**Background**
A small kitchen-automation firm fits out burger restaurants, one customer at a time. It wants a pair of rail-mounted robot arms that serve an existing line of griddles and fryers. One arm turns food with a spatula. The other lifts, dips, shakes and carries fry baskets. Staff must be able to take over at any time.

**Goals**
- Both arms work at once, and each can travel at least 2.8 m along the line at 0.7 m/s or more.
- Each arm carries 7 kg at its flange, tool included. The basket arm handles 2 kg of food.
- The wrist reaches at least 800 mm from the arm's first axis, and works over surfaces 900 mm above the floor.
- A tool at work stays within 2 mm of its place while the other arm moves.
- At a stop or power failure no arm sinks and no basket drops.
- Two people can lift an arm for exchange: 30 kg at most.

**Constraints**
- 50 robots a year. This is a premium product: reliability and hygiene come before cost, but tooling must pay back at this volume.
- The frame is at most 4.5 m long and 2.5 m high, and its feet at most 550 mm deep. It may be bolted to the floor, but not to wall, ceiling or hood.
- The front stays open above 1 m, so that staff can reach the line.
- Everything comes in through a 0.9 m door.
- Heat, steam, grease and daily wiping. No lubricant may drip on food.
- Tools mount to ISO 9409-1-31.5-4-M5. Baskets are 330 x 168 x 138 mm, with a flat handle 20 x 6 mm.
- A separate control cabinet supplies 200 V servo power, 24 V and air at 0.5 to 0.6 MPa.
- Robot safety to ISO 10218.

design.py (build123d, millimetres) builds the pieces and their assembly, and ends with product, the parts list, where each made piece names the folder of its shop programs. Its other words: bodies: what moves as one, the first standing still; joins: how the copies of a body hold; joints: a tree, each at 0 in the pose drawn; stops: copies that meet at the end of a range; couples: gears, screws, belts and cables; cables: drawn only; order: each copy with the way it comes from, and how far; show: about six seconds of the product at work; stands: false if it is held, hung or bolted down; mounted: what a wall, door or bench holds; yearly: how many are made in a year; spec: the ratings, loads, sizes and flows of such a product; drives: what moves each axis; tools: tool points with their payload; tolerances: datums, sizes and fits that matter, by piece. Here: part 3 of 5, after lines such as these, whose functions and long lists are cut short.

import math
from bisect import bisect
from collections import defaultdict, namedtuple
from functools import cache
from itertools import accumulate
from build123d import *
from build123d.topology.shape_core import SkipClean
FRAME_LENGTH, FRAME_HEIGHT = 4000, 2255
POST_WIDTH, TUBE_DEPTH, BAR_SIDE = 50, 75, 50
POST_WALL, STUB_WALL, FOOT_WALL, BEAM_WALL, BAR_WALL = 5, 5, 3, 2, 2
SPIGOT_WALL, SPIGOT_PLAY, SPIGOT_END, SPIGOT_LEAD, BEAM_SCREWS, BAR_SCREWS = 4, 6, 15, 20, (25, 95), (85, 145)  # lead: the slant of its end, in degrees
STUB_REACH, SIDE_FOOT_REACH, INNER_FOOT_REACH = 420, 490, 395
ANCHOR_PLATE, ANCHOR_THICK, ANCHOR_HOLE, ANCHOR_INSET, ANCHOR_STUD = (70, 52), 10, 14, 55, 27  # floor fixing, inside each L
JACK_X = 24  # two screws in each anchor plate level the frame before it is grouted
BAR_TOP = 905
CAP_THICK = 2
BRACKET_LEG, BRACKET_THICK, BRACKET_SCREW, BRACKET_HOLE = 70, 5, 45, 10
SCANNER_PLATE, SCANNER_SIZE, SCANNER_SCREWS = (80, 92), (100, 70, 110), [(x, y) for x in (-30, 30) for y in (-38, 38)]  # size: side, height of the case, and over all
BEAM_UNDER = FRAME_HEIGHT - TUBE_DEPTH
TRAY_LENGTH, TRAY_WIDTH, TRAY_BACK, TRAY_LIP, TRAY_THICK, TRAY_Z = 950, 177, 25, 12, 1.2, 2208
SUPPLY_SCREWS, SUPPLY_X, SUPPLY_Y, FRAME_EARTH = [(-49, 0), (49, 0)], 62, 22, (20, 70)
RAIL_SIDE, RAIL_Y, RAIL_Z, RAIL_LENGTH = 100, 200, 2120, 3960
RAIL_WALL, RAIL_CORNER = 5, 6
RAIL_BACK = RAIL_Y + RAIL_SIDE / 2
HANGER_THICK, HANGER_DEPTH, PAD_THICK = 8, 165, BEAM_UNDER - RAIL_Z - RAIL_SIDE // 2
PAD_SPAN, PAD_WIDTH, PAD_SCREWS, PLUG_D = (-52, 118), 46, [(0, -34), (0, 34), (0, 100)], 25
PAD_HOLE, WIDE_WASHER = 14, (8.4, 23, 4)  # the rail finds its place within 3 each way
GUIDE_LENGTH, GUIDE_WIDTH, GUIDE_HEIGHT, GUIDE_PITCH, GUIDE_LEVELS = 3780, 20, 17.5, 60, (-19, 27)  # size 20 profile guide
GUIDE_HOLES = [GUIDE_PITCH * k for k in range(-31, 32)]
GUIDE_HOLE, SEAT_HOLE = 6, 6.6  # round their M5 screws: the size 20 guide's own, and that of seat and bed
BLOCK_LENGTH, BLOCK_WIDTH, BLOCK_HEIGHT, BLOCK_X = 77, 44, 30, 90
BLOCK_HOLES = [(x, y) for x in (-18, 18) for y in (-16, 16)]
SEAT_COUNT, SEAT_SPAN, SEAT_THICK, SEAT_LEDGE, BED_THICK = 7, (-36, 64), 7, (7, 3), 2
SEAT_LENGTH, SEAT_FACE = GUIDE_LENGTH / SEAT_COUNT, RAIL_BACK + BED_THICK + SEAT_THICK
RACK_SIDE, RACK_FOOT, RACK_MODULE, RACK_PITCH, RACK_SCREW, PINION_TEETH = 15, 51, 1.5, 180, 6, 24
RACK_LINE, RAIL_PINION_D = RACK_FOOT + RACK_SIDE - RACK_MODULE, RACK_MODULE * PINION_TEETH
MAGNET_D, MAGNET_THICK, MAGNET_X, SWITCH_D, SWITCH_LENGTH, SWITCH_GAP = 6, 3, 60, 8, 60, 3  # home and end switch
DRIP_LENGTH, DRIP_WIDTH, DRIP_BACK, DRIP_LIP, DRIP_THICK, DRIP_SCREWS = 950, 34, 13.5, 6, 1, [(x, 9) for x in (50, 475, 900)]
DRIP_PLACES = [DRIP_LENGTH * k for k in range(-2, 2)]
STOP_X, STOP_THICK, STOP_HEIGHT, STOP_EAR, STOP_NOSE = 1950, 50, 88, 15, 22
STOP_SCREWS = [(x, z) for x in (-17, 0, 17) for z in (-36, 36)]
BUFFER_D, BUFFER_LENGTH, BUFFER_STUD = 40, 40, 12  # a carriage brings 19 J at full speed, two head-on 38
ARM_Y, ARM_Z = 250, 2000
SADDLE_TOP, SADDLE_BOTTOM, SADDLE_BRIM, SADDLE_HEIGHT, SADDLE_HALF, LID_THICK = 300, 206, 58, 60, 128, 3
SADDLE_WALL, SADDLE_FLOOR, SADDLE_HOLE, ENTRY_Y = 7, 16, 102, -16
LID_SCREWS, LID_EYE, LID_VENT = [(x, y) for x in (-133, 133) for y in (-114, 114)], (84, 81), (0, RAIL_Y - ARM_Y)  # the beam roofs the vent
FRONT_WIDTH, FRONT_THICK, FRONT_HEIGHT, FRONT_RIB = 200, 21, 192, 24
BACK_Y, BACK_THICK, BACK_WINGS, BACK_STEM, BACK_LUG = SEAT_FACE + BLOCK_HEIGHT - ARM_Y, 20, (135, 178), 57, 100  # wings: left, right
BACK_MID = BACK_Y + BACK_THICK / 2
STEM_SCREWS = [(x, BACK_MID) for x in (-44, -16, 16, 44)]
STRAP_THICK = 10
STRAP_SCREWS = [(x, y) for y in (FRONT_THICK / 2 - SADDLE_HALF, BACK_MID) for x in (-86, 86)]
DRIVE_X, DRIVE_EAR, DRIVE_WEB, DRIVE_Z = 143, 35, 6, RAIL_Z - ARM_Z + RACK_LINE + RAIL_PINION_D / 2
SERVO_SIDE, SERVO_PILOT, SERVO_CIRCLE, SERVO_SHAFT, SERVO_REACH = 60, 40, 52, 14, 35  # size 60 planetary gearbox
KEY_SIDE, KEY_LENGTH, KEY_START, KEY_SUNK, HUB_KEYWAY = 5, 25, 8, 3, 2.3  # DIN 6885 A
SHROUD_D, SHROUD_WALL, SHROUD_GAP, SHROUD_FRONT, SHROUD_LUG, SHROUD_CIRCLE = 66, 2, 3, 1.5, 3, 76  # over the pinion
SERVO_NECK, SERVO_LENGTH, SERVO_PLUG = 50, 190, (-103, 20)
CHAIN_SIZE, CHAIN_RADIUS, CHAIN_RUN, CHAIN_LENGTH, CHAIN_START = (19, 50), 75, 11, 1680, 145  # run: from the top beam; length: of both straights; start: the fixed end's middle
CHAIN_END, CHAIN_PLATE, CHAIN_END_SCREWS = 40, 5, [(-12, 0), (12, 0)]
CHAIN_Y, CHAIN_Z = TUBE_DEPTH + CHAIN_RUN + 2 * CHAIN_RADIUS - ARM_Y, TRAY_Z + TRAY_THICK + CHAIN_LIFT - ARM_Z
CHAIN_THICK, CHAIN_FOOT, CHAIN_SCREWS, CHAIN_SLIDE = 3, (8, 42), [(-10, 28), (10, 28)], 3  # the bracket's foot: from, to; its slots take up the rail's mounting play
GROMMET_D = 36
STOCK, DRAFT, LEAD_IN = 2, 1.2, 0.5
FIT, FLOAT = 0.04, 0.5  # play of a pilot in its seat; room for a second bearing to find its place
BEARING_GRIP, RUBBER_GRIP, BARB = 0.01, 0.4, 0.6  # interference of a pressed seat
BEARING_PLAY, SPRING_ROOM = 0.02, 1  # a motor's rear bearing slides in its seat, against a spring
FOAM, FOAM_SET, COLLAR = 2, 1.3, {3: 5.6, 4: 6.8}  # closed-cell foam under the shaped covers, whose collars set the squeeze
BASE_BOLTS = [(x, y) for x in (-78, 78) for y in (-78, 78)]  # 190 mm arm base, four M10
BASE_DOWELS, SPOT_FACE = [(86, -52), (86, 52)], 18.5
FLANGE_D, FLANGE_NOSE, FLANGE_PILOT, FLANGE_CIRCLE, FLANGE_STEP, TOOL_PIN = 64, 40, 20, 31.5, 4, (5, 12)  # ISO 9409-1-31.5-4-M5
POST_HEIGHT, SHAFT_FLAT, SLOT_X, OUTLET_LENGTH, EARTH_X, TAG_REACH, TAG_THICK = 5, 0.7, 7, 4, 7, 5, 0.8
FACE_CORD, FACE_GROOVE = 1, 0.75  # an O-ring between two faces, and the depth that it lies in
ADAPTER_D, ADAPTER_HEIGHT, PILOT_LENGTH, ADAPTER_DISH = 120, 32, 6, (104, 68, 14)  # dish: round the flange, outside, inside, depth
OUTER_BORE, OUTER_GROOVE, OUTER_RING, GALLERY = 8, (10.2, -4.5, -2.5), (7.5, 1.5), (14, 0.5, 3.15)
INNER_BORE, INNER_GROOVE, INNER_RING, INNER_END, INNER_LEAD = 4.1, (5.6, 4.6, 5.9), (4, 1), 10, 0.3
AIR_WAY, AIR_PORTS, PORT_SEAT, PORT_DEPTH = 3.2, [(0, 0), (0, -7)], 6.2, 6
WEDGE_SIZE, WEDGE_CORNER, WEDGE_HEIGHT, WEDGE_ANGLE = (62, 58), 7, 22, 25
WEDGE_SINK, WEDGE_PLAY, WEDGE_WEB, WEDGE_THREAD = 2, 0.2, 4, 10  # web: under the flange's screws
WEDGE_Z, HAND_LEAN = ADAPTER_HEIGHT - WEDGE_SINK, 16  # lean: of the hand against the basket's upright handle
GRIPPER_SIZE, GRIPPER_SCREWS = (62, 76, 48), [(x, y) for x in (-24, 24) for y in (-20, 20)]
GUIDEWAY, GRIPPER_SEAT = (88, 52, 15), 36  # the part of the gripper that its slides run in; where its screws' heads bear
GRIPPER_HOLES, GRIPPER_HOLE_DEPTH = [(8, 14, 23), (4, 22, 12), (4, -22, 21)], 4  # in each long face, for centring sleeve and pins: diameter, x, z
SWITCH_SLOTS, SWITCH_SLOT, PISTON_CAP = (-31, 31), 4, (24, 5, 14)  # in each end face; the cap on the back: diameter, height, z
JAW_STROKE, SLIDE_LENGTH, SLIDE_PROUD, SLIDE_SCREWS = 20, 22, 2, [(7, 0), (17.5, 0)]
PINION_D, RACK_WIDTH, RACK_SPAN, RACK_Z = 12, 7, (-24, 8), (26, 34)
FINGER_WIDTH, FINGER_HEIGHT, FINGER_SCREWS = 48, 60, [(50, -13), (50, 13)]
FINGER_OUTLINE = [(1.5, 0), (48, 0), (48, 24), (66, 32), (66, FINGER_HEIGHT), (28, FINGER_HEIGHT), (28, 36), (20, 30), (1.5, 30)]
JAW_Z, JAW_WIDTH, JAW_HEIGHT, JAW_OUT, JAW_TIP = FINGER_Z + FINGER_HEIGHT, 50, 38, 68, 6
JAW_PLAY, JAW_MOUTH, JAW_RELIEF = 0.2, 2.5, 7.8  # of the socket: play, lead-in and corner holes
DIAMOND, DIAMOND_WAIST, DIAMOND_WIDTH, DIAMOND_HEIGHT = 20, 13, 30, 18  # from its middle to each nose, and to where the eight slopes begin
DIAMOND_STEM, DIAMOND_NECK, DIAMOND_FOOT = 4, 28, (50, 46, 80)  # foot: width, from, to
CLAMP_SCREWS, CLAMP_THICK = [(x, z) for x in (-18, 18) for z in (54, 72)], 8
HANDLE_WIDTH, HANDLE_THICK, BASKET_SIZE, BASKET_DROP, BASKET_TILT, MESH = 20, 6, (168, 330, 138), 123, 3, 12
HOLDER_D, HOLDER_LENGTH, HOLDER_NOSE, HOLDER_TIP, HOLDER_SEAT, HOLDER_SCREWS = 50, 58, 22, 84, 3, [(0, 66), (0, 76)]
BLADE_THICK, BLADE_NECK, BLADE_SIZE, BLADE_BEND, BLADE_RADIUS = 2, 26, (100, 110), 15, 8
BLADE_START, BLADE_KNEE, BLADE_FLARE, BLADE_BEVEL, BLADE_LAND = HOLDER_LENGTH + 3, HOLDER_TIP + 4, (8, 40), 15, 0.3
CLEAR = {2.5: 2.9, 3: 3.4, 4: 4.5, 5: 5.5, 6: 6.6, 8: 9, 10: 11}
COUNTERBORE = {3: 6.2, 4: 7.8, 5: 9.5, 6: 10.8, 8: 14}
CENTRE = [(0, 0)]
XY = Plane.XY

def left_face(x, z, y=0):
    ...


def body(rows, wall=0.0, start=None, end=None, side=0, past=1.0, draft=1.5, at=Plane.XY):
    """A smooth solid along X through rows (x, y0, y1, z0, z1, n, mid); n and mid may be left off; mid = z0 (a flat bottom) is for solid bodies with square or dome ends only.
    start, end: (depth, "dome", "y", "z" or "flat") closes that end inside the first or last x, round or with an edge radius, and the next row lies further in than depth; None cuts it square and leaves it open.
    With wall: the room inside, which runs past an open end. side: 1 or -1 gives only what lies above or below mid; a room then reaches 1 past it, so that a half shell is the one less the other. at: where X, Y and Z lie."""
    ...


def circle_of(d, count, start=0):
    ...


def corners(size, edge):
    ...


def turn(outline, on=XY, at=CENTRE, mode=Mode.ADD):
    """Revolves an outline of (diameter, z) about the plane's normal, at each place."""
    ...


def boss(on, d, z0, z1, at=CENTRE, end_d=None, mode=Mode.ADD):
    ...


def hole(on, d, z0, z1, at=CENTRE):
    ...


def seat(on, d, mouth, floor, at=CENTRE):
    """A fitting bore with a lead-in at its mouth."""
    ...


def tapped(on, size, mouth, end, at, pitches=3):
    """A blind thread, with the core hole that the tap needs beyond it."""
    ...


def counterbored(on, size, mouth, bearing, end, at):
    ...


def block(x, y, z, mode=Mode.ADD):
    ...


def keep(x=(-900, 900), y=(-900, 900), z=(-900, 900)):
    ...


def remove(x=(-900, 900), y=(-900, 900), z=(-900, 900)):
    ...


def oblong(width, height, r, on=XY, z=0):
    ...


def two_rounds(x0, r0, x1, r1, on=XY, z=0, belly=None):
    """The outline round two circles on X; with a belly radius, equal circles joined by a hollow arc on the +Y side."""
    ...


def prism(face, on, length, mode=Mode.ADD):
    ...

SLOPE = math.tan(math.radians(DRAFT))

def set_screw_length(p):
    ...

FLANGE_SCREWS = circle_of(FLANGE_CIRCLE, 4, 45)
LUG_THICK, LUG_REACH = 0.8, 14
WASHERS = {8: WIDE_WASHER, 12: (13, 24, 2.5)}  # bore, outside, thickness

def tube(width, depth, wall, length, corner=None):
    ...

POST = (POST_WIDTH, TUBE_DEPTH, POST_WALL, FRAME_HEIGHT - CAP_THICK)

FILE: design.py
TOP_BEAM = (TUBE_DEPTH, TUBE_DEPTH, BEAM_WALL, FRAME_LENGTH - 2 * POST_WIDTH)
WAIST_BAR = (BAR_SIDE, BAR_SIDE, BAR_WALL, FRAME_LENGTH - 2 * POST_WIDTH)
STUB = (POST_WIDTH, TUBE_DEPTH, STUB_WALL, STUB_REACH - TUBE_DEPTH - CAP_THICK)
SIDE_FOOT = (POST_WIDTH, TUBE_DEPTH, STUB_WALL, SIDE_FOOT_REACH - TUBE_DEPTH - CAP_THICK)
INNER_FOOT = (TUBE_DEPTH, TUBE_DEPTH, FOOT_WALL, INNER_FOOT_REACH - POST_WIDTH - CAP_THICK)
RAIL_BEAM = (RAIL_SIDE, RAIL_SIDE, RAIL_WALL, RAIL_LENGTH, RAIL_CORNER)
STUB_HOLES = [RAIL_Y + y - TUBE_DEPTH for _, y in PAD_SCREWS]


POST_SCREWS = (BAR_TOP - BAR_SIDE - BRACKET_SCREW, BAR_TOP + BRACKET_SCREW, BEAM_UNDER - BRACKET_SCREW)


def make_post():
    """The bars' brackets are screwed to its +x wall."""
    stock = tube(*POST)
    with BuildPart() as part:
        add(stock)
        hole(Plane.YZ, 8, 0, POST_WIDTH / 2, [(0, z) for z in POST_SCREWS])
    return part.part


def end_holes(bar, screws):
    return [z for s in screws for z in (s, bar[3] - s)]


def spigot_tube(bar, screws):
    side = bar[0] - 2 * bar[2] - SPIGOT_PLAY
    return side, side, SPIGOT_WALL, screws[-1] + SPIGOT_END


def pierced(size, d, places):
    """A tube with holes in its +y wall."""
    stock = tube(*size)
    with BuildPart() as part:
        add(stock)
        hole(Plane.ZX, d, 0, size[1] / 2, [(z, 0) for z in places])
    return part.part


def make_top_beam():
    return pierced(TOP_BEAM, CLEAR[8], end_holes(TOP_BEAM, BEAM_SCREWS))


def make_waist_bar():
    return pierced(WAIST_BAR, CLEAR[8], end_holes(WAIST_BAR, BAR_SCREWS))


def make_scanner_plate():
    """Welded under the waist bar; z = 0 on its underside."""
    with BuildPart() as part:
        prism(oblong(*SCANNER_PLATE, 6), XY, BRACKET_THICK)
        hole(XY, CLEAR[5], 0, BRACKET_THICK, SCANNER_SCREWS)
    return part.part


def make_safety_scanner():
    """Hangs from z = 0, and looks out through the ring between case and foot. Its cable runs along the waist bar to the cabinet, and is left off."""
    side, case, height = SCANNER_SIZE
    with BuildPart() as part:
        prism(oblong(side, side, 8), XY, -case)
        boss(XY, side - 12, -case, -case - 20)
        boss(XY, side, -case - 20, -height)
        hole(XY, 5, 0, -10, SCANNER_SCREWS)
    return part.part


def spigot_end(bar, screws):
    """Where the slanted cut crosses the axis. The screws' wall is the longest, and enters the bar first."""
    side, _, _, length = spigot_tube(bar, screws)
    return length - side / 2 * math.tan(math.radians(SPIGOT_LEAD))


def make_spigot(bar, screws):
    stock = pierced(spigot_tube(bar, screws), 8, screws)
    with BuildPart() as part:
        add(stock)
        split(bisect_by=XY.offset(spigot_end(bar, screws)).rotated((SPIGOT_LEAD, 0, 0)), keep=Keep.BOTTOM)
    return part.part


def make_stub():
    """The rail's screws pass the +y wall, and are reached through the -y wall."""
    stock = tube(*STUB)
    with BuildPart() as part:
        add(stock)
        for d, side in ((PAD_HOLE, 1), (PLUG_D, -1)):
            hole(Plane.ZX, d, 0, side * TUBE_DEPTH / 2, [(z, 0) for z in STUB_HOLES])
    return part.part


def make_hole_plug():
    with BuildPart() as part:
        turn([(0, -STUB_WALL - 3), (PLUG_D - 1, -STUB_WALL - 3), (PLUG_D + 2 * BARB, -STUB_WALL), (PLUG_D + RUBBER_GRIP, -STUB_WALL), (PLUG_D + RUBBER_GRIP, 0), (PLUG_D + 3, 0), (PLUG_D + 2, 1), (0, 1)])
    return part.part


def make_side_foot():
    return tube(*SIDE_FOOT)


def make_inner_foot():
    return tube(*INNER_FOOT)


ANCHOR_AT = (0, ANCHOR_PLATE[1] - 24)
JACKS = [(side * JACK_X, ANCHOR_AT[1]) for side in (-1, 1)]

def make_anchor_plate():
    """Welded to a foot along y = 0."""
    width, reach = ANCHOR_PLATE
    with BuildPart() as part:
        with BuildSketch() as sketch:
            Rectangle(width, reach, align=(Align.CENTER, Align.MIN))
            fillet(sketch.vertices().group_by(Axis.Y)[-1], 12)
        extrude(amount=ANCHOR_THICK)
        hole(XY, ANCHOR_HOLE, 0, ANCHOR_THICK, [ANCHOR_AT])
        hole(XY, 10, 0, ANCHOR_THICK, JACKS)
    return part.part


def make_floor_anchor():
    """What stands above the floor; the 70 mm in the concrete are left off."""
    with BuildPart() as part:
        turn([(0, 0), (12, 0), (12, ANCHOR_STUD, 1), (0, ANCHOR_STUD)])
    return part.part


def make_tube_cap(width):
    with BuildPart() as part:
        prism(oblong(width, TUBE_DEPTH, 2.5), XY, CAP_THICK)
    return part.part


def make_corner_bracket(width):
    with BuildPart() as part:
        block((0, BRACKET_LEG), (0, BRACKET_LEG), (-width / 2, width / 2))
        remove(x=(BRACKET_THICK, 900), y=(BRACKET_THICK, 900))
    return part.part


def bracket_offset(width):
    """From the middle of a bar, which is flush with the frame's face, to the middle of the post."""
    return (TUBE_DEPTH - width) / 2


def make_bar_bracket(width):
    """Both legs are drilled, so that it fits either hand: one hole takes the post's screw, the other a plug weld to the bar."""
    stock = make_corner_bracket(width)
    with BuildPart() as part:
        add(stock)
        hole(Plane.YZ, BRACKET_HOLE, 0, BRACKET_THICK, [(BRACKET_SCREW, bracket_offset(width))])
        hole(Plane.ZX, BRACKET_HOLE, 0, BRACKET_THICK, [(bracket_offset(width), BRACKET_SCREW)])
    return part.part


def folded(points, thick, radius):
    """The section of a bent sheet whose outside runs through the points, with the metal on their left."""
    with BuildSketch() as sketch:
        with BuildLine():
            FilletPolyline(*points, radius=radius + thick)
            offset(amount=thick, side=Side.LEFT)
        make_face()
    return sketch.sketch


def tray_holes():
    """(along, back): a socket, its earth screw and the chain's fixed end fit at either end."""
    holes = [(SUPPLY_X + x, SUPPLY_Y + y) for x, y in [*SUPPLY_SCREWS, FRAME_EARTH]] + [(CHAIN_START + x, CHAIN_RUN + y) for x, y in CHAIN_END_SCREWS]
    return [(end + way * (x - 1), y) for end, way in ((0, 1), (TRAY_LENGTH, -1)) for x, y in holes]


def make_chain_tray():
    """Along z; x points back from the top beam and y up."""
    section = folded([(0, TRAY_BACK), (0, 0), (TRAY_WIDTH, 0), (TRAY_WIDTH, TRAY_LIP)], TRAY_THICK, TRAY_THICK)
    with BuildPart() as part:
        extrude(section, TRAY_LENGTH, dir=(0, 0, 1))
        hole(Plane.ZX, CLEAR[4], 0, TRAY_THICK, tray_holes())
    return part.part


def make_chain_end():
    """The chain's end link, on its side on z = 0. The cables are tied to its comb, which is left off."""
    thick, height = CHAIN_SIZE
    with BuildPart() as part:
        block((-CHAIN_END / 2, CHAIN_END / 2), (-thick / 2, thick / 2), (0, height))
        remove(y=(2 - thick / 2, thick / 2 - 2), z=(CHAIN_PLATE, height - CHAIN_PLATE))
        hole(XY, 4, 0, height, CHAIN_END_SCREWS)
    return part.part


def make_supply_socket():
    """A keyed heavy-duty connector in its housing, standing on z = 0."""
    with BuildPart() as part:
        prism(oblong(110, 32, 3), XY, 4)
        prism(oblong(84, 32, 5), XY, 40)
        prism(oblong(70, 22, 3, z=34), XY, 6, Mode.SUBTRACT)
        block((-4, 4), (8, 12), (33, 40))
        hole(XY, CLEAR[4], 0, 4, SUPPLY_SCREWS)
    return part.part


# ---------------------------------------------------------------- rail
def guide_holes(reach=GUIDE_LENGTH):
    return [(x, z) for x in GUIDE_HOLES if abs(x) < reach / 2 for z in GUIDE_LEVELS]


def drip_holes():
    return [(start + x, z - RAIL_SIDE / 2) for start in DRIP_PLACES for x, z in DRIP_SCREWS]


def rail_holes():
    """The threads in the beam's back wall, by their size: along from its middle, and up."""
    return {5: guide_holes() + [(end + x, z) for end in (-STOP_X, STOP_X) for x, z in STOP_SCREWS], 4: drip_holes()}


def make_rail_beam():
    """x points down, and y back."""
    stock = tube(*RAIL_BEAM)
    with BuildPart() as part:
        add(stock)
        for size, holes in rail_holes().items():
            hole(Plane.ZX, size, RAIL_SIDE / 2, RAIL_SIDE / 2 - RAIL_WALL, [(RAIL_LENGTH / 2 + x, -z) for x, z in holes])
    return part.part


def seat_lands():
    """From and to, upward: the faces for the two guides and the rack, each above its ledge."""
    feet = [level - GUIDE_WIDTH / 2 for level in GUIDE_LEVELS] + [RACK_FOOT]
    return list(zip(feet, [foot - SEAT_LEDGE[0] for foot in feet[1:]] + [SEAT_SPAN[1] + 12]))


def rack_holes(reach=GUIDE_LENGTH):
    count = int(reach / 2 // RACK_PITCH)
    return [(RACK_PITCH * k, RACK_FOOT + RACK_SCREW) for k in range(-count, count + 1)]


def make_guide_seat():
    """Lies on its bed at z = 0, with y up from the rail's middle."""
    half = SEAT_LENGTH / 2 - 0.25
    with BuildPart() as part:
        block((-half, half), SEAT_SPAN, (0, SEAT_THICK + SEAT_LEDGE[1]))
        for land in seat_lands():
            remove(y=land, z=(SEAT_THICK, 900))
        hole(XY, SEAT_HOLE, 0, SEAT_THICK, guide_holes(SEAT_LENGTH))
        hole(XY, 4, 0, SEAT_THICK, rack_holes(SEAT_LENGTH))
        hole(XY, MAGNET_D + 0.1, SEAT_THICK, SEAT_THICK - MAGNET_THICK, [(-MAGNET_X, 0), (MAGNET_X, 0)])
    return part.part


def make_seat_bed():
    """The epoxy that takes up the tube's crown, bow and twist."""
    with BuildPart() as part:
        block((-GUIDE_LENGTH / 2, GUIDE_LENGTH / 2), (SEAT_SPAN[0], RAIL_SIDE / 2 - RAIL_CORNER), (0, BED_THICK))
        hole(XY, SEAT_HOLE, 0, BED_THICK, guide_holes())
    return part.part


def make_magnet():
    with BuildPart() as part:
        turn([(0, 0), (MAGNET_D, 0, 0.2), (MAGNET_D, MAGNET_THICK, 0.2), (0, MAGNET_THICK)])
    return part.part


def make_rack():
    """Drawn to its pitch line, and its two lengths as one."""
    with BuildPart() as part:
        block((-GUIDE_LENGTH / 2, GUIDE_LENGTH / 2), (RACK_FOOT, RACK_LINE), (0, RACK_SIDE))
        counterbored(XY, 4, RACK_SIDE, 9, 0, rack_holes())
    return part.part


def make_drip_tray():
    """A quarter of the trough that catches what falls from guides, rack and pinions. Along z; x points back from the beam and y up."""
    section = folded([(0, DRIP_BACK), (0, 0), (DRIP_WIDTH, 0), (DRIP_WIDTH, DRIP_LIP)], DRIP_THICK, DRIP_THICK)
    with BuildPart() as part:
        extrude(section, DRIP_LENGTH, dir=(0, 0, 1))
        hole(Plane.YZ, CLEAR[4], 0, DRIP_THICK, [(z, x) for x, z in DRIP_SCREWS])
    return part.part


def make_drip_end():
    """Shuts an end of the trough."""
    with BuildPart() as part:
        with BuildSketch() as sketch:
            Polygon((0, 0), (DRIP_WIDTH, 0), (DRIP_WIDTH, DRIP_LIP), (DRIP_THICK, DRIP_BACK), (0, DRIP_BACK), align=None)
            fillet(sketch.vertices().group_by(Axis.Y)[0], 2 * DRIP_THICK)
        extrude(amount=DRIP_THICK)
    return part.part


HANGER_TOP = BEAM_UNDER - PAD_THICK - RAIL_Z


def make_rail_hanger():
    """Welded on the beam's end, which stays open; x points back and y up."""
    with BuildPart() as part:
        block((-RAIL_SIDE / 2, HANGER_DEPTH - RAIL_SIDE / 2), (-RAIL_SIDE / 2, HANGER_TOP), (0, HANGER_THICK))
        prism(oblong(RAIL_SIDE - 14, RAIL_SIDE - 14, 5), XY, HANGER_THICK, Mode.SUBTRACT)
    return part.part


def make_hanger_pad():
    """Lies flat on the beam and on the hanger's edge, and is welded all round to both."""
    with BuildPart() as part:
        prism(oblong(PAD_WIDTH, PAD_SPAN[1] - PAD_SPAN[0], 3, left_face(0, 0, sum(PAD_SPAN) / 2)), XY, PAD_THICK)
        hole(XY, 8, 0, PAD_THICK, PAD_SCREWS)
    return part.part


def guide_section(play=0):
    half, waist = GUIDE_WIDTH / 2 + play, GUIDE_WIDTH / 2 - 2.5 + play
    side = [(half, 0), (half, 5), (waist, 7.5), (waist, 10), (half, 12.5), (half, GUIDE_HEIGHT - 2), (half - 2, GUIDE_HEIGHT + play)]
    with BuildSketch(Plane.YZ) as sketch:
        Polygon(*side, *[(-y, z) for y, z in reversed(side)], align=None)
    return sketch.sketch


def make_guide():
    """The caps that close its counterbores are left off."""
    section = guide_section()
    with BuildPart() as part:
        extrude(section, GUIDE_LENGTH / 2, both=True)
        turn([(0, GUIDE_HEIGHT), (COUNTERBORE[5], GUIDE_HEIGHT), (COUNTERBORE[5], 9), (GUIDE_HOLE, 9), (GUIDE_HOLE, 0), (0, 0)], at=[(x, 0) for x in GUIDE_HOLES], mode=Mode.SUBTRACT)
    return part.part


def make_guide_block():
    section = guide_section(0.05)
    with BuildPart() as part:
        block((-BLOCK_LENGTH / 2, BLOCK_LENGTH / 2), (-BLOCK_WIDTH / 2 + 1, BLOCK_WIDTH / 2 - 1), (5, BLOCK_HEIGHT - 1))
        block((-25, 25), (-BLOCK_WIDTH / 2, BLOCK_WIDTH / 2), (5, BLOCK_HEIGHT))
        extrude(section, BLOCK_LENGTH, both=True, mode=Mode.SUBTRACT)
        hole(XY, 5, BLOCK_HEIGHT, BLOCK_HEIGHT - 7, BLOCK_HOLES)
    return part.part


STOP_REACH = ARM_Y + BACK_MID - RAIL_BACK


def stop_outline():
    half, neck = STOP_HEIGHT / 2, STOP_NOSE
    with BuildSketch() as sketch:
        with BuildLine():
            Polyline((neck, STOP_REACH), (neck, STOP_EAR), (half, STOP_EAR), (half, 0), (-half, 0), (-half, STOP_EAR), (-neck, STOP_EAR), (-neck, STOP_REACH))
            ThreePointArc((-neck, STOP_REACH), (0, STOP_REACH + neck), (neck, STOP_REACH))
        make_face()
        fillet([v for v in sketch.vertices() if abs(v.X) == neck and v.Y == STOP_EAR], 8.5)
    return sketch.sketch.face()


def make_end_stop():
    """Stands on y = 0, with its buffer along z."""
    half, outline = STOP_THICK / 2, stop_outline()
    with BuildPart() as part:
        extrude(outline, half, both=True)
        tapped(XY, 8, half, half - BUFFER_STUD - 3, [(0, STOP_REACH)])
        hole(Plane.ZX, CLEAR[5], 0, STOP_EAR, STOP_SCREWS)
    return part.part


def make_buffer():
    with BuildPart() as part:
        turn([(0, -BUFFER_STUD), (8, -BUFFER_STUD, 0.6), (8, 0), (BUFFER_D, 0), (BUFFER_D - 2, BUFFER_LENGTH, 2), (0, BUFFER_LENGTH)])
    return part.part


# ---------------------------------------------------------------- carriage
def tub_ring(z, inset=0, corner=3):
    """The saddle's outline at that height: its sides slope, its front and back have draft."""
    width = SADDLE_BOTTOM + (SADDLE_TOP - SADDLE_BOTTOM) * z / SADDLE_BRIM
    return oblong(min(width, SADDLE_TOP) - 2.4 * inset, 2 * (SADDLE_HALF - inset - SLOPE * (SADDLE_HEIGHT - z)), corner, z=z)


def upright(x, y, z0, z1):
    """A block that stands in the mould, with draft all round."""
    extrude(oblong(x[1] - x[0], y[1] - y[0], 3, left_face(sum(x) / 2, z0, sum(y) / 2)), z1 - z0, taper=DRAFT)


@cache
def saddle_outside():
    front = -SADDLE_HALF
    with BuildPart() as part:
        loft([tub_ring(z) for z in (-STOCK, SADDLE_BRIM, SADDLE_HEIGHT)], ruled=True)
        upright((-FRONT_WIDTH / 2 - 1, FRONT_WIDTH / 2 + 1), (front + 0.3, front + FRONT_THICK), SADDLE_HEIGHT, FRONT_HEIGHT + STOCK)
    return part.part


@cache
def saddle_room():
    """The tub, and the hollow between the two ribs of the front wall."""
    front, floor = -SADDLE_HALF, SADDLE_FLOOR - 3
    with BuildPart() as part:
        loft([tub_ring(z, SADDLE_WALL + 1, 10) for z in (floor, SADDLE_BRIM - 0.5)])
        extrude(tub_ring(SADDLE_BRIM - 0.5, SADDLE_WALL + 1, 10), SADDLE_HEIGHT - SADDLE_BRIM + 0.5)
        prism(oblong(FRONT_WIDTH + 4, 2 * FRONT_THICK + 2, 4, left_face(0, 0, front)), XY, SADDLE_HEIGHT + 1, Mode.SUBTRACT)
        extrude(oblong(FRONT_WIDTH - 2 * FRONT_RIB, 70, 8, left_face(0, floor, front + 46)), FRONT_HEIGHT - 18 - floor, taper=DRAFT)
        prism(oblong(2 * BACK_STEM + 6, BACK_THICK + 6, 3, left_face(0, 0, BACK_MID)), XY, SADDLE_FLOOR + STOCK, Mode.SUBTRACT)
        boss(XY, 26, floor - 1, SADDLE_FLOOR + 9, BASE_BOLTS, end_d=24, mode=Mode.SUBTRACT)
        boss(XY, 20, floor, SADDLE_HEIGHT, LID_SCREWS, end_d=18, mode=Mode.SUBTRACT)
    return part.part


def stem_pad():
    return oblong(2 * BACK_STEM + 14, BACK_THICK + 18, 9, left_face(0, SADDLE_FLOOR, BACK_MID))


def saddle_dowels():
    return [(y, x) for x, y in BASE_DOWELS]


@cache
def make_saddle():
    with BuildPart() as part:
        add(saddle_outside())
        add(saddle_room(), mode=Mode.SUBTRACT)
        keep(z=(0, FRONT_HEIGHT))
        prism(stem_pad(), XY, 2 * STOCK, Mode.SUBTRACT)
        hole(XY, SADDLE_HOLE, 0, SADDLE_FLOOR, [(0, ENTRY_Y)])
        hole(XY, 10, 0, SADDLE_FLOOR + 9, BASE_BOLTS)
        hole(XY, 8, 0, SADDLE_FLOOR, saddle_dowels())
        counterbored(XY, 8, 0, 8.5, SADDLE_FLOOR, STEM_SCREWS)
        tapped(XY, 6, FRONT_HEIGHT, FRONT_HEIGHT - 15, STRAP_SCREWS[:2])
        tapped(XY, 4, SADDLE_HEIGHT, SADDLE_HEIGHT - 8.5, LID_SCREWS)
    return part.part


def make_saddle_lid():
    """Closes the tub. It is bedded in sealant on the rim, and round the front wall and the back plate."""
    front = -SADDLE_HALF
    with BuildPart() as part:
        prism(oblong(SADDLE_TOP, 2 * SADDLE_HALF, 3), XY, LID_THICK)
        prism(oblong(FRONT_WIDTH + 4, 2 * FRONT_THICK + 2, 2, left_face(0, 0, front)), XY, LID_THICK, Mode.SUBTRACT)
        prism(oblong(FRONT_WIDTH - 2 * FRONT_RIB - 5, 40, 8, left_face(0, 0, front + 33)), XY, LID_THICK)
        prism(oblong(2 * BACK_STEM + 10, BACK_THICK + 1, 1, left_face(0, 0, BACK_MID)), XY, LID_THICK, Mode.SUBTRACT)
        hole(XY, GROMMET_D, 0, LID_THICK, [LID_EYE])
        hole(XY, 3, 0, LID_THICK, [LID_VENT])
        hole(XY, CLEAR[4], 0, LID_THICK, LID_SCREWS)
    return part.part


RAIL_UP = RAIL_Z - ARM_Z
BACK_FACE = Plane((0, BACK_Y, 0), x_dir=(-1, 0, 0), z_dir=(0, 1, 0))


def block_places():
    return [(x, RAIL_UP + z) for x in (-BLOCK_X, BLOCK_X) for z in GUIDE_LEVELS]


def block_screws():
    return [(x + dx, z + dz) for x, z in block_places() for dx, dz in BLOCK_HOLES]


DRIVE_AT = [(-DRIVE_X, DRIVE_Z)]


def servo_holes():
    return circle_of(SERVO_CIRCLE, 4, 45)


def shroud_holes():
    return circle_of(SHROUD_CIRCLE, 4, 45)[:2]


def back_plate_outline():
    """Seen from behind, with the drive's ear on the left."""
    low, high, top = RAIL_UP - 46, RAIL_UP + 52, DRIVE_Z + DRIVE_EAR
    plain, driven, ear = BACK_WINGS[0], -BACK_WINGS[1], DRIVE_EAR - DRIVE_X
    points = [(BACK_STEM, SADDLE_FLOOR), (BACK_STEM, low), (plain, low), (plain, high), (BACK_LUG, high), (BACK_LUG, FRONT_HEIGHT), (ear, FRONT_HEIGHT), (ear, top), (driven, top), (driven, low), (-BACK_STEM, low), (-BACK_STEM, SADDLE_FLOOR)]
    with BuildSketch() as sketch:
        Polygon(*points, align=None)
        fillet([v for v in sketch.vertices() if (v.X, v.Y) in [points[k] for k in (1, 4, 6, 7, 8, 10)]], 9)
    return sketch.sketch.face()


def make_back_plate():
    """Lies on the guide blocks at z = 0, with y up. The play of its screws sets the pinion's backlash."""
    outline, (x, y) = back_plate_outline(), DRIVE_AT[0]
    with BuildPart() as part:
        prism(outline, XY, BACK_THICK)
        counterbored(XY, 5, BACK_THICK, 10, 0, block_screws())
        hole(XY, SERVO_SIDE + 1, BACK_THICK, DRIVE_WEB, DRIVE_AT)
        seat(XY, SERVO_PILOT + FIT, DRIVE_WEB, 0, DRIVE_AT)
        hole(XY, CLEAR[5], 0, DRIVE_WEB, [(x + dx, y + dy) for dx, dy in servo_holes()])
        tapped(XY, 3, 0, 7, [(x + dx, y + dy) for dx, dy in shroud_holes()])
        hole(XY, SWITCH_D, 0, BACK_THICK, [(0, RAIL_UP)])
        tapped(Plane.ZX, 8, SADDLE_FLOOR, SADDLE_FLOOR + 20, [(BACK_THICK / 2, x) for x, _ in STEM_SCREWS])
        tapped(Plane.ZX, 6, FRONT_HEIGHT, FRONT_HEIGHT - 15, [(BACK_THICK / 2, x) for x, _ in STRAP_SCREWS[2:]])
        tapped(Plane.YZ, 8, -BACK_WINGS[1], BUFFER_STUD + 3 - BACK_WINGS[1], [(RAIL_UP, BACK_THICK / 2)])
    return part.part


def make_strap():
    """Closes the carriage over the rail."""
    near, far = -SADDLE_HALF + 3, BACK_Y + BACK_THICK
    with BuildPart() as part:
        prism(oblong(FRONT_WIDTH - 4, far - near, 4, left_face(0, 0, (near + far) / 2)), XY, STRAP_THICK)
        prism(oblong(130, 84, 12, left_face(0, 0, -58)), XY, STRAP_THICK, Mode.SUBTRACT)
        counterbored(XY, 6, STRAP_THICK, 3.5, 0, STRAP_SCREWS)
        hole(XY, 5, 0, STRAP_THICK, CHAIN_SCREWS)
    return part.part


def make_rail_servo():
    """A servo along -x on a right-angle gearbox, whose flange bears at z = 0."""
    half, back = SERVO_SIDE / 2, -SERVO_NECK - SERVO_SIDE
    with BuildPart() as part:
        turn([(0, 3), (SERVO_PILOT, 3, LEAD_IN), (SERVO_PILOT, 0), (SERVO_SIDE, 0, LEAD_IN), (SERVO_SIDE, -SERVO_NECK), (0, -SERVO_NECK)])
        prism(oblong(SERVO_SIDE, SERVO_SIDE, 5, Plane.YZ.shift_origin((0, 0, back + half)), half), Plane.YZ, -half - SERVO_LENGTH)
        boss(XY, 16, -SERVO_NECK - 1, 6 - SERVO_NECK, [SERVO_PLUG])
        hole(XY, SERVO_SHAFT + 0.1, 3, -10)
        hole(XY, 30.2, -9.9, -40.1)
        hole(XY, 5, 0, -10, servo_holes())
    return part.part


KEY_FLOOR, KEY_MIDDLE = SERVO_SHAFT / 2 - KEY_SUNK, KEY_START + KEY_LENGTH / 2


def key_bar(mode=Mode.ADD):
    """In its place in the gearbox's shaft."""
    with BuildSketch(Plane.ZX.offset(KEY_FLOOR)) as sketch:
        with Locations((KEY_MIDDLE, 0)):
            SlotOverall(KEY_LENGTH, KEY_SIDE)
    extrude(sketch.sketch, KEY_SIDE, mode=mode)


def make_key():
    with BuildPart() as part:
        key_bar()
    return part.part


def make_rail_servo_shaft():
    with BuildPart() as part:
        turn([(0, -40), (30, -40), (30, -10), (SERVO_SHAFT, -10), (SERVO_SHAFT, SERVO_REACH, LEAD_IN), (0, SERVO_REACH)])
        key_bar(Mode.SUBTRACT)
    return part.part


PINION_HUB = (30, KEY_START, SERVO_REACH - RACK_SIDE + 1)  # diameter, from, to


def make_rail_pinion():
    """It slides on its shaft and is set with retaining compound, so that nothing rocks at a reversal; the key bears the peak torque at 85 MPa. Drawn to its pitch circle; z = 0 on the gearbox's flange."""
    d, start, end = PINION_HUB
    with BuildPart() as part:
        boss(XY, d, start, end)
        boss(XY, RAIL_PINION_D - 0.1, end, SERVO_REACH)
        seat(XY, SERVO_SHAFT + BEARING_PLAY, start, SERVO_REACH)
        remove(x=(-KEY_SIDE / 2, KEY_SIDE / 2), y=(0, SERVO_SHAFT / 2 + HUB_KEYWAY))
        hole(Plane.ZX, 5, 0, d, [((start + end) / 2, 0)])
    return part.part


def make_pinion_guard():
    """Keeps fingers out of the mesh, and its grease in. z = 0 on the back plate, with y up; the rack passes under its front."""
    depth = SERVO_REACH - DRIVE_WEB + SHROUD_FRONT
    with BuildPart() as part:
        turn([(0, 0), (SHROUD_D, 0), (SHROUD_D, depth + SHROUD_WALL, 1), (0, depth + SHROUD_WALL)])
        for angle in (45, 135):
            prism(two_rounds(0, 12, SHROUD_CIRCLE / 2, 5, XY.rotated((0, 0, angle))), XY, SHROUD_LUG)
        hole(XY, SHROUD_D - 2 * SHROUD_WALL, 0, depth)
        hole(XY, CLEAR[3], 0, SHROUD_LUG, shroud_holes())
        remove(y=(-SHROUD_D, RACK_MODULE - RAIL_PINION_D / 2 + SHROUD_GAP), z=(BLOCK_HEIGHT - RACK_SIDE - SHROUD_GAP, 900))
    return part.part


def make_home_switch():
    """z = 0 at its sensing face."""
    with BuildPart() as part:
        turn([(0, 0), (SWITCH_D, 0, 0.6), (SWITCH_D, SWITCH_LENGTH, 0.6), (0, SWITCH_LENGTH)])
    return part.part


def chain_bracket_line():
    """As (y, z) above the strap: the foot's underside, the upright's front, and the underside of the flange that reaches over the tray's lip."""
    (near, far), top = CHAIN_FOOT, CHAIN_Z + CHAIN_SIZE[1] - FRONT_HEIGHT - STRAP_THICK
    return [(far, 0), (near, 0), (near, top), (CHAIN_Y - CHAIN_SIZE[0] / 2, top)]


def make_chain_bracket():
    """The chain's moving end hangs under its flange."""
    line = chain_bracket_line()
    with BuildPart() as part:
        with BuildSketch(Plane.YZ):
            with BuildLine():
                FilletPolyline(*line, radius=(2 * CHAIN_THICK, CHAIN_THICK))
                offset(amount=CHAIN_THICK, side=Side.RIGHT)
            make_face()
        extrude(amount=CHAIN_END / 2, both=True)
        with BuildSketch():
            with Locations(CHAIN_SCREWS):
                SlotCenterToCenter(2 * CHAIN_SLIDE, CLEAR[5], rotation=90)
        extrude(amount=CHAIN_THICK, mode=Mode.SUBTRACT)
        hole(XY.offset(line[-1][1]), CLEAR[4], 0, CHAIN_THICK, [(x, CHAIN_Y + y) for x, y in CHAIN_END_SCREWS])
    return part.part


def make_cable_grommet():
    """Grips the cables, and seals them in the saddle's lid; z = 0 on the lid's upper face."""
    bore, neck = GROMMET_D - 7, GROMMET_D + RUBBER_GRIP
    with BuildPart() as part:
        turn([(bore, -LID_THICK - 3, 1), (neck - 2, -LID_THICK - 3), (neck + 2 * BARB, -LID_THICK), (neck, -LID_THICK), (neck, 0), (neck + 4, 0), (neck + 4, 3, 1), (bore, 3, 1)])
    return part.part


# ---------------------------------------------------------------- tools
TOOL_DOWEL, PIN_HOLE = [(0, FLANGE_CIRCLE / 2)], TOOL_PIN[0] - BEARING_GRIP  # the pin is pressed in by half its length
TOOL_PILOT = [(FLANGE_PILOT - FIT, -PILOT_LENGTH, LEAD_IN), (FLANGE_PILOT - FIT, 0)]


def adapter_outline():
    seam, neck = ADAPTER_HEIGHT / 2, ADAPTER_D - 4
    inside = [(0, INNER_END), (INNER_BORE, INNER_END), (INNER_BORE, GALLERY[2], INNER_LEAD), (OUTER_BORE, GALLERY[2]), (OUTER_BORE, -PILOT_LENGTH, LEAD_IN)]
    return [*inside, *TOOL_PILOT, (ADAPTER_D, 0, 1.5), (ADAPTER_D, seam, 1), (neck, seam), (neck, ADAPTER_HEIGHT, 2), (0, ADAPTER_HEIGHT)]


def wedge_outline(play=0, z=0):
    return oblong(WEDGE_SIZE[0] + play, WEDGE_SIZE[1] + play, WEDGE_CORNER + play / 2, z=z)


def make_gripper_adapter():
    with BuildPart() as part:
        turn(adapter_outline())
        outside, inside, depth = ADAPTER_DISH
        turn([(inside, 0), (outside, 0), (outside, depth), (inside, depth)], mode=Mode.SUBTRACT)
        for groove in (OUTER_GROOVE, GALLERY, INNER_GROOVE):
            hole(XY, *groove)
        prism(wedge_outline(WEDGE_PLAY, WEDGE_Z), XY, WEDGE_SINK, Mode.SUBTRACT)
        for port, end in zip(AIR_PORTS, (INNER_END, GALLERY[1] - 1)):
            hole(XY, AIR_WAY, WEDGE_Z, end, [port])
        hole(XY, PORT_SEAT, WEDGE_Z, WEDGE_Z - FACE_GROOVE, AIR_PORTS)
        hole(XY, CLEAR[5], 0, WEDGE_Z, FLANGE_SCREWS)
        hole(XY, PIN_HOLE, 0, TOOL_PIN[1] / 2, TOOL_DOWEL)
    return part.part


WEDGE_FACE = XY.offset(WEDGE_HEIGHT).rotated((-WEDGE_ANGLE, 0, 0))
WEDGE_TOP = math.ceil(WEDGE_HEIGHT + WEDGE_SIZE[1] / 2 * math.tan(math.radians(WEDGE_ANGLE)))
GRIPPER_PORTS = [(x, y / math.cos(math.radians(WEDGE_ANGLE))) for x, y in AIR_PORTS]


def make_gripper_wedge():
    """z = 0 on the floor of the adapter's pocket. The flange's four screws hold both; the air ways run straight on to the slanted face."""
    outline = wedge_outline()
    with BuildPart() as part:
        prism(outline, XY, WEDGE_TOP)
        split(bisect_by=WEDGE_FACE, keep=Keep.BOTTOM)
        counterbored(XY, 5, WEDGE_TOP, WEDGE_WEB, 0, FLANGE_SCREWS)
        hole(XY, AIR_WAY, 0, WEDGE_TOP, AIR_PORTS)
        hole(WEDGE_FACE, PORT_SEAT, 0, -FACE_GROOVE, GRIPPER_PORTS)
        tapped(WEDGE_FACE, 5, 0, -WEDGE_THREAD, GRIPPER_SCREWS)
    return part.part


def slide_section(play):
    top = GRIPPER_SIZE[2]
    side = [(14 + play, top - 14 - play), (14 + play, top - 6 + play), (10 + play, top - 6 + play), (10 + play, top + SLIDE_PROUD)]
    with BuildSketch(Plane.YZ) as sketch:
        Polygon(*side, *[(-y, z) for y, z in reversed(side)], align=None)
    return sketch.sketch


def make_gripper_body():
    (length, width, height), (cap_d, cap_height, cap_z) = GRIPPER_SIZE, PISTON_CAP
    section, step = slide_section(0.05), height - GUIDEWAY[2]
    with BuildPart() as part:
        prism(oblong(length, width, 3), XY, step)
        prism(oblong(length - 2, width - 4, 2, z=step), XY, GUIDEWAY[2])
        prism(oblong(*GUIDEWAY[:2], 2, z=step), XY, GUIDEWAY[2])
        boss(Plane.XZ, cap_d, width / 2, width / 2 + cap_height, [(-cap_d / 2, cap_z)], end_d=cap_d - 2)
        extrude(section, 0.5 + SLIDE_LENGTH + JAW_STROKE, both=True, mode=Mode.SUBTRACT)
        hole(XY, AIR_WAY, 0, PORT_DEPTH, GRIPPER_PORTS)
        block((-JAW_STROKE - RACK_SPAN[1] - 1, JAW_STROKE + RACK_SPAN[1] + 1), (-14, 14), (RACK_Z[0] - 0.1, RACK_Z[1]), Mode.SUBTRACT)
        hole(XY, 6.05, RACK_Z[0] - 8, RACK_Z[0])
        counterbored(XY, 5, height, GRIPPER_SEAT, 0, GRIPPER_SCREWS)
        hole(XY, SWITCH_SLOT, 0, height, [(side * (length / 2 - 1.5), y) for side in (-1, 1) for y in SWITCH_SLOTS])
        for face in (Plane.XZ, Plane.XZ.rotated((0, 0, 180))):
            for d, x, z in GRIPPER_HOLES:
                hole(face, d, width / 2, width / 2 - GRIPPER_HOLE_DEPTH, [(x, z)])
    return part.part


def make_gripper_slide():
    section = slide_section(0)
    with BuildPart() as part:
        extrude(section.moved(Pos(0.5, 0)), SLIDE_LENGTH, dir=(1, 0, 0))
        rack = (PINION_D / 2 + 0.05, PINION_D / 2 + RACK_WIDTH)
        block(RACK_SPAN, rack, (RACK_Z[0], RACK_Z[1] - 0.5))
        block((0.5, RACK_SPAN[1]), rack, RACK_Z)
        hole(XY, 5, GRIPPER_SIZE[2] + SLIDE_PROUD, GRIPPER_SIZE[2] - 8, SLIDE_SCREWS)
    return part.part


def make_gripper_pinion():
    with BuildPart() as part:
        boss(XY, PINION_D, RACK_Z[0], RACK_Z[1] - 0.5)
        boss(XY, 6, RACK_Z[0] - 7.9, RACK_Z[0])
    return part.part


def finger_outline():
    with BuildSketch(Plane.XZ) as sketch:
        Polygon(*FINGER_OUTLINE, align=None)
        fillet([v for v in sketch.vertices() if (v.X, v.Y) in [FINGER_OUTLINE[k] for k in (2, 6, 7)]], 7)
    return sketch.sketch.face()


def make_finger():
    outline = finger_outline()
    with BuildPart() as part:
        extrude(outline, FINGER_WIDTH / 2, both=True)
        counterbored(XY, 5, FINGER_HEIGHT, 16, 0, SLIDE_SCREWS)
        tapped(XY, 5, FINGER_HEIGHT, FINGER_HEIGHT - 13, FINGER_SCREWS)
    return part.part


JAW_SOCKET = (DIAMOND_WIDTH + JAW_PLAY, DIAMOND_HEIGHT + JAW_PLAY)


def jaw_outline():
    with BuildSketch(Plane.XZ) as sketch:
        with Locations((JAW_TIP, 0)):
            Rectangle(JAW_OUT - JAW_TIP, JAW_HEIGHT, align=Align.MIN)
    return sketch.sketch.face()


def jaw_face(hand):
    """The socket stands upright in the leaning hand; hand: 1 for the first jaw, -1 for the one opposite."""
    return Plane((JAW_TIP, 0, JAW_HEIGHT / 2), x_dir=(0, 1, 0), z_dir=(-1, 0, 0)).rotated((hand * HAND_LEAN, 0, 0))

def make_jaw(hand=1):
    """The diamond's slopes lead it into a square socket. The walls then carry the basket's weight and moments, and none of these tends to open the jaws."""
    outline, face, depth = jaw_outline(), jaw_face(hand), DIAMOND - JAW_TIP
    with BuildPart() as part:
        extrude(outline, JAW_WIDTH / 2, both=True)
        with BuildSketch(face):
            Rectangle(*JAW_SOCKET)
        extrude(amount=-depth, mode=Mode.SUBTRACT)
        for z, grow in ((0, 2 * JAW_MOUTH), (-JAW_MOUTH, 0)):
            with BuildSketch(face.offset(z)):
                Rectangle(JAW_SOCKET[0] + grow, JAW_SOCKET[1] + grow)
        loft(mode=Mode.SUBTRACT)
        hole(face, JAW_RELIEF, 0, -depth, corners(JAW_SOCKET, 0))
        counterbored(XY, 5, JAW_HEIGHT, 20, 0, FINGER_SCREWS)
    return part.part


def make_second_jaw():
    return make_jaw(-1)


DIAMOND_SLOPE = DIAMOND - DIAMOND_WAIST


def diamond_outline():
    """z = 0 in the middle of the diamond; its foot lies before the basket's handle."""
    (width, start, end), half = DIAMOND_FOOT, DIAMOND_HEIGHT / 2
    side = [(DIAMOND_WAIST, -half), (DIAMOND, DIAMOND_SLOPE - half), (DIAMOND, half - DIAMOND_SLOPE), (DIAMOND_WAIST, half), (DIAMOND_STEM, half), (DIAMOND_STEM, DIAMOND_NECK), (width / 2, start - 4), (width / 2, end)]
    with BuildSketch(Plane.XZ) as sketch:
        Polygon(*side, *[(-x, z) for x, z in reversed(side)], align=None)
        fillet([v for v in sketch.vertices() if abs(v.X) == DIAMOND_STEM], 4.4)
    return sketch.sketch.face()


def make_diamond():
    outline, half = diamond_outline(), DIAMOND_WIDTH / 2
    with BuildPart() as part:
        extrude(outline, half, both=True)
        with BuildSketch():
            for x in (-1, 1):
                for y in (-1, 1):
                    Polygon(*[(x * DIAMOND_WAIST, y * half), (x * DIAMOND, y * (half - DIAMOND_SLOPE)), (x * DIAMOND, y * half)][:: x * y], align=None)
        extrude(amount=DIAMOND_HEIGHT / 2, both=True, mode=Mode.SUBTRACT)
        tapped(Plane.ZX, 5, -half, 0, [(z, x) for x, z in CLAMP_SCREWS])
    return part.part


def make_handle_clamp():
    width, start, end = DIAMOND_FOOT
    with BuildPart() as part:
        prism(oblong(width, end - start, 4, left_face(0, 0, (start + end) / 2)), XY, CLAMP_THICK)
        hole(XY, CLEAR[5], 0, CLAMP_THICK, CLAMP_SCREWS)
    return part.part


def mesh_wall(on, width, height, wire=1.6):
    columns, rows = round(width / MESH), round(height / MESH)
    across, up = (width - 2 * wire) / columns, (height - 2 * wire) / rows
    gaps = [Wire.make_rect(across - wire, up - wire).moved(place) for place in GridLocations(across, up, columns, rows)]
    return Solid.extrude(on * Face(Wire.make_rect(width, height), gaps), on.z_dir * -wire)


def make_basket():
    width, length, depth = BASKET_SIZE
    back, front = -DIAMOND_WIDTH / 2 - HANDLE_THICK, -DIAMOND_WIDTH / 2
    rim = Pos(0, back, BASKET_DROP) * Rot(-BASKET_TILT, 0, 0) * Pos(0, -length / 2, 0)
    sides = [(length, (x * width / 2, 0), (x, 0, 0)) for x in (-1, 1)] + [(width, (0, y * length / 2), (0, y, 0)) for y in (-1, 1)]
    walls = [mesh_wall(Plane((*at, depth / 2), x_dir=(-way[1], way[0], 0), z_dir=way), size, depth) for size, at, way in sides]
    walls.append(mesh_wall(XY.offset(depth), width, length))
    with BuildPart() as part:
        on = Plane(rim)
        extrude(Face(oblong(width + 8, length + 8, 6, on, -2).outer_wire(), [oblong(width - 2, length - 2, 1, on, -2).outer_wire()]), 5, dir=on.z_dir)
        prism(oblong(70, 6, 2, Plane(rim * Pos(0, -length / 2 - 2, -24))), on, 24)
        prism(oblong(70, 20, 2, Plane(rim * Pos(0, -length / 2 - 9, -26))), on, 4)
        block((-HANDLE_WIDTH / 2, HANDLE_WIDTH / 2), (back, front), (DIAMOND_FOOT[1] - 4, BASKET_DROP + 2))
        prism(oblong(HANDLE_WIDTH, 4, 1, Plane(rim * Pos(0, length / 2 + 1.5, 0))), on, depth - 20)
    with SkipClean():
        return part.part.fuse(*[wall.moved(rim) for wall in walls])


def holder_outline():
    return [(0, -PILOT_LENGTH), *TOOL_PILOT, (HOLDER_D, 0, 1), (HOLDER_D, HOLDER_LENGTH - 12), (HOLDER_NOSE, HOLDER_LENGTH), (HOLDER_NOSE, HOLDER_TIP, 4), (0, HOLDER_TIP)]


def make_spatula_holder():
    with BuildPart() as part:
        turn(holder_outline())
        hole(XY, OUTER_BORE + 0.5, -PILOT_LENGTH, 1)
        counterbored(XY, 5, HOLDER_LENGTH + 1, 10, 0, FLANGE_SCREWS)
        hole(XY, PIN_HOLE, 0, TOOL_PIN[1] / 2, TOOL_DOWEL)
        remove(y=(-900, -HOLDER_SEAT), z=(HOLDER_LENGTH + 2, 900))
        hole(Plane.ZX, 4, -HOLDER_SEAT, HOLDER_NOSE, [(z, x) for x, z in HOLDER_SCREWS])
    return part.part


BLADE_HINGE = Axis((BLADE_KNEE, 0, BLADE_THICK + BLADE_RADIUS), (0, -1, 0))


def blade_plane():
    return Plane(Pos(BLADE_HINGE.position) * Rot(0, -BLADE_BEND, 0) * Pos(0, 0, -BLADE_HINGE.position.Z))


def blade_outline():
    """The part beyond the bend, from its end."""
    width, length = BLADE_SIZE
    side = [(0, BLADE_NECK / 2), (BLADE_FLARE[0], BLADE_NECK / 2), (BLADE_FLARE[1], width / 2), (length, width / 2)]
    return [(x, -y) for x, y in side] + side[::-1]


def make_spatula():
    """The neck lies along x on z = 0; the blade is bent up from it."""
    blade, length = blade_plane(), BLADE_SIZE[1]
    with BuildPart() as part:
        block((BLADE_START, BLADE_KNEE), (-BLADE_NECK / 2, BLADE_NECK / 2), (0, BLADE_THICK))
        revolve(part.faces().sort_by(Axis.X)[-1], BLADE_HINGE, BLADE_BEND)
        with BuildSketch(blade):
            Polygon(*blade_outline(), align=None)
        extrude(amount=BLADE_THICK)
        with BuildSketch(Plane(blade.location * Plane.XZ.location)):
            Polygon((length, BLADE_LAND), (length, BLADE_THICK), (length - (BLADE_THICK - BLADE_LAND) / math.tan(math.radians(BLADE_BEVEL)), BLADE_THICK), align=None)
        extrude(amount=BLADE_SIZE[0], both=True, mode=Mode.SUBTRACT)
        hole(XY, CLEAR[4], 0, BLADE_THICK, [(z, x) for x, z in HOLDER_SCREWS])
    return part.part


# ---------------------------------------------------------------- putting it together: places, bodies, joins and order
at, members, joins = defaultdict(list), defaultdict(list), []
joints, couples, drives, stops, tools, cables, mounted = [], [], [], [], [], [], []
FLIP = Rot(180, 0, 0)
GRIPPER_ARM, EARTH = "right", "#9ab52a plastic"


def point(place, *xyz):
    return [round(v, 3) for v in (place * Pos(*xyz)).position]


def way(place, *xyz):
    return [round(b - a, 6) for a, b in zip(place.position, (place * Pos(*xyz)).position)]


def copy_of(piece, body, place):
    at[piece].append(place)
    members[body].append(name := f"{piece}-{len(at[piece])}")
    return name


class Bench:
    """The steps of one group, in their order. side: along which way of the place's z a thing comes, or a direction in the place."""

    def __init__(self, name):
        self.name, self.steps = name, []

    def step(self, names, place=None, side=0, travel=0, then=None, **more):
        """then: a second move on the way out, in the product's frame."""
        if travel:
            direction = way(place, *(side if isinstance(side, tuple) else (0, 0, side)))
            more |= {"path": [[travel * v for v in direction], then]} if then else {"from": direction, "travel": travel}
        self.steps.append({"put": names, **more})
        return names

    def put(self, piece, body, place, side=0, travel=0, join=None):
        name = self.step([copy_of(piece, body, place)], place, side, travel)[0]
        joins.extend([name, other, join[0]] for other in (join or [])[1:])
        return name

    def unit(self, parts, place, side, travel):
        return self.step([copy_of(piece, body, place) for piece, body in parts], place, side, travel)

    def group(self, bench, place, side, travel, **more):
        self.steps.append({"group": bench.name, "steps": bench.steps})
        self.step(["@" + bench.name], place, side, travel, **more)

    def screws(self, size, length, body, place, z, holes, side=1, kind="Screw", travel=None, **more):
        """Heads bear at z, and come from that side."""
        places = [place * Pos(x, y, z) * (Rot() if side > 0 else FLIP) for x, y in holes]
        return self.step([copy_of(f"{kind} M{size}x{length}", body, p) for p in places], place, side, travel or length + 2, **more)

    def washers(self, size, body, place, z, holes, side=1, travel=10, **more):
        """They lie on z; returns where the heads bear."""
        places = [place * Pos(x, y, z) * (Rot() if side > 0 else FLIP) for x, y in holes]
        self.step([copy_of(f"Washer M{size}", body, p) for p in places], place, side, travel, **more)
        return z + side * WASHERS[size][2]

    def nuts(self, size, body, place, z, holes, side=1):
        places = [place * Pos(x, y, z) * (Rot() if side > 0 else FLIP) for x, y in holes]
        return self.step([copy_of(f"Nut M{size}", body, p) for p in places], place, side, 12)

    def earth(self, body, place, thick):
        """A screw of its own through a sheet that lies under z = 0; returns where the lead enters its terminal."""
        self.screws(4, 8, body, place, -thick, CENTRE, -1, "Button screw")
        self.put("Ring terminal", body, place, 1, 12)
        self.nuts(4, body, place, LUG_THICK, CENTRE)
        return point(place, LUG_REACH, 0, 2)

    def bearing(self, name, inner, outer, place, side, travel):
        return self.unit([(f"Inner ring {name}", inner), (f"Outer ring {name}", outer)], place, side, travel)

    def cover(self, piece, seal, body, place, size, length, bearing, holes, kind="Screw", seal_place=None, gap=FOAM_SET):
        self.put(seal, body, seal_place or place, way_in(seal_place or place, place), 25)
        self.put(piece, body, place * Pos(0, 0, gap), 1, 30)
        self.screws(size, length, body, place, gap + bearing, holes, kind=kind)

    def pulley(self, p, body, place, side, travel=25):
        name = self.put(f"{p.name} pulley", body, place, side, travel)
        length = set_screw_length(p)
        self.put(f"Set screw M{p.screw}x{length}", body, place * Pos(0, p.bore / 2 - SHAFT_FLAT + length) * Rot(-90, 0, 0), 1, length + 8)
        return name

    def belt(self, piece, body, place):
        self.steps.append({"put": [name := copy_of(piece, body, place)], "in_place": "wound"})
        return name


def way_in(place, face):
    """1 or -1: the side of a place that a face looks to."""
    return round(Vector(way(place, 0, 0, 1)).dot(Vector(way(face, 0, 0, 1))))


def hinge(name, on, moves, place, **more):
    joints.append({"name": name, "type": "hinge", "on": on, "moves": moves, "at": point(place, 0, 0, 0), "axis": way(place, 0, 0, 1), **more})
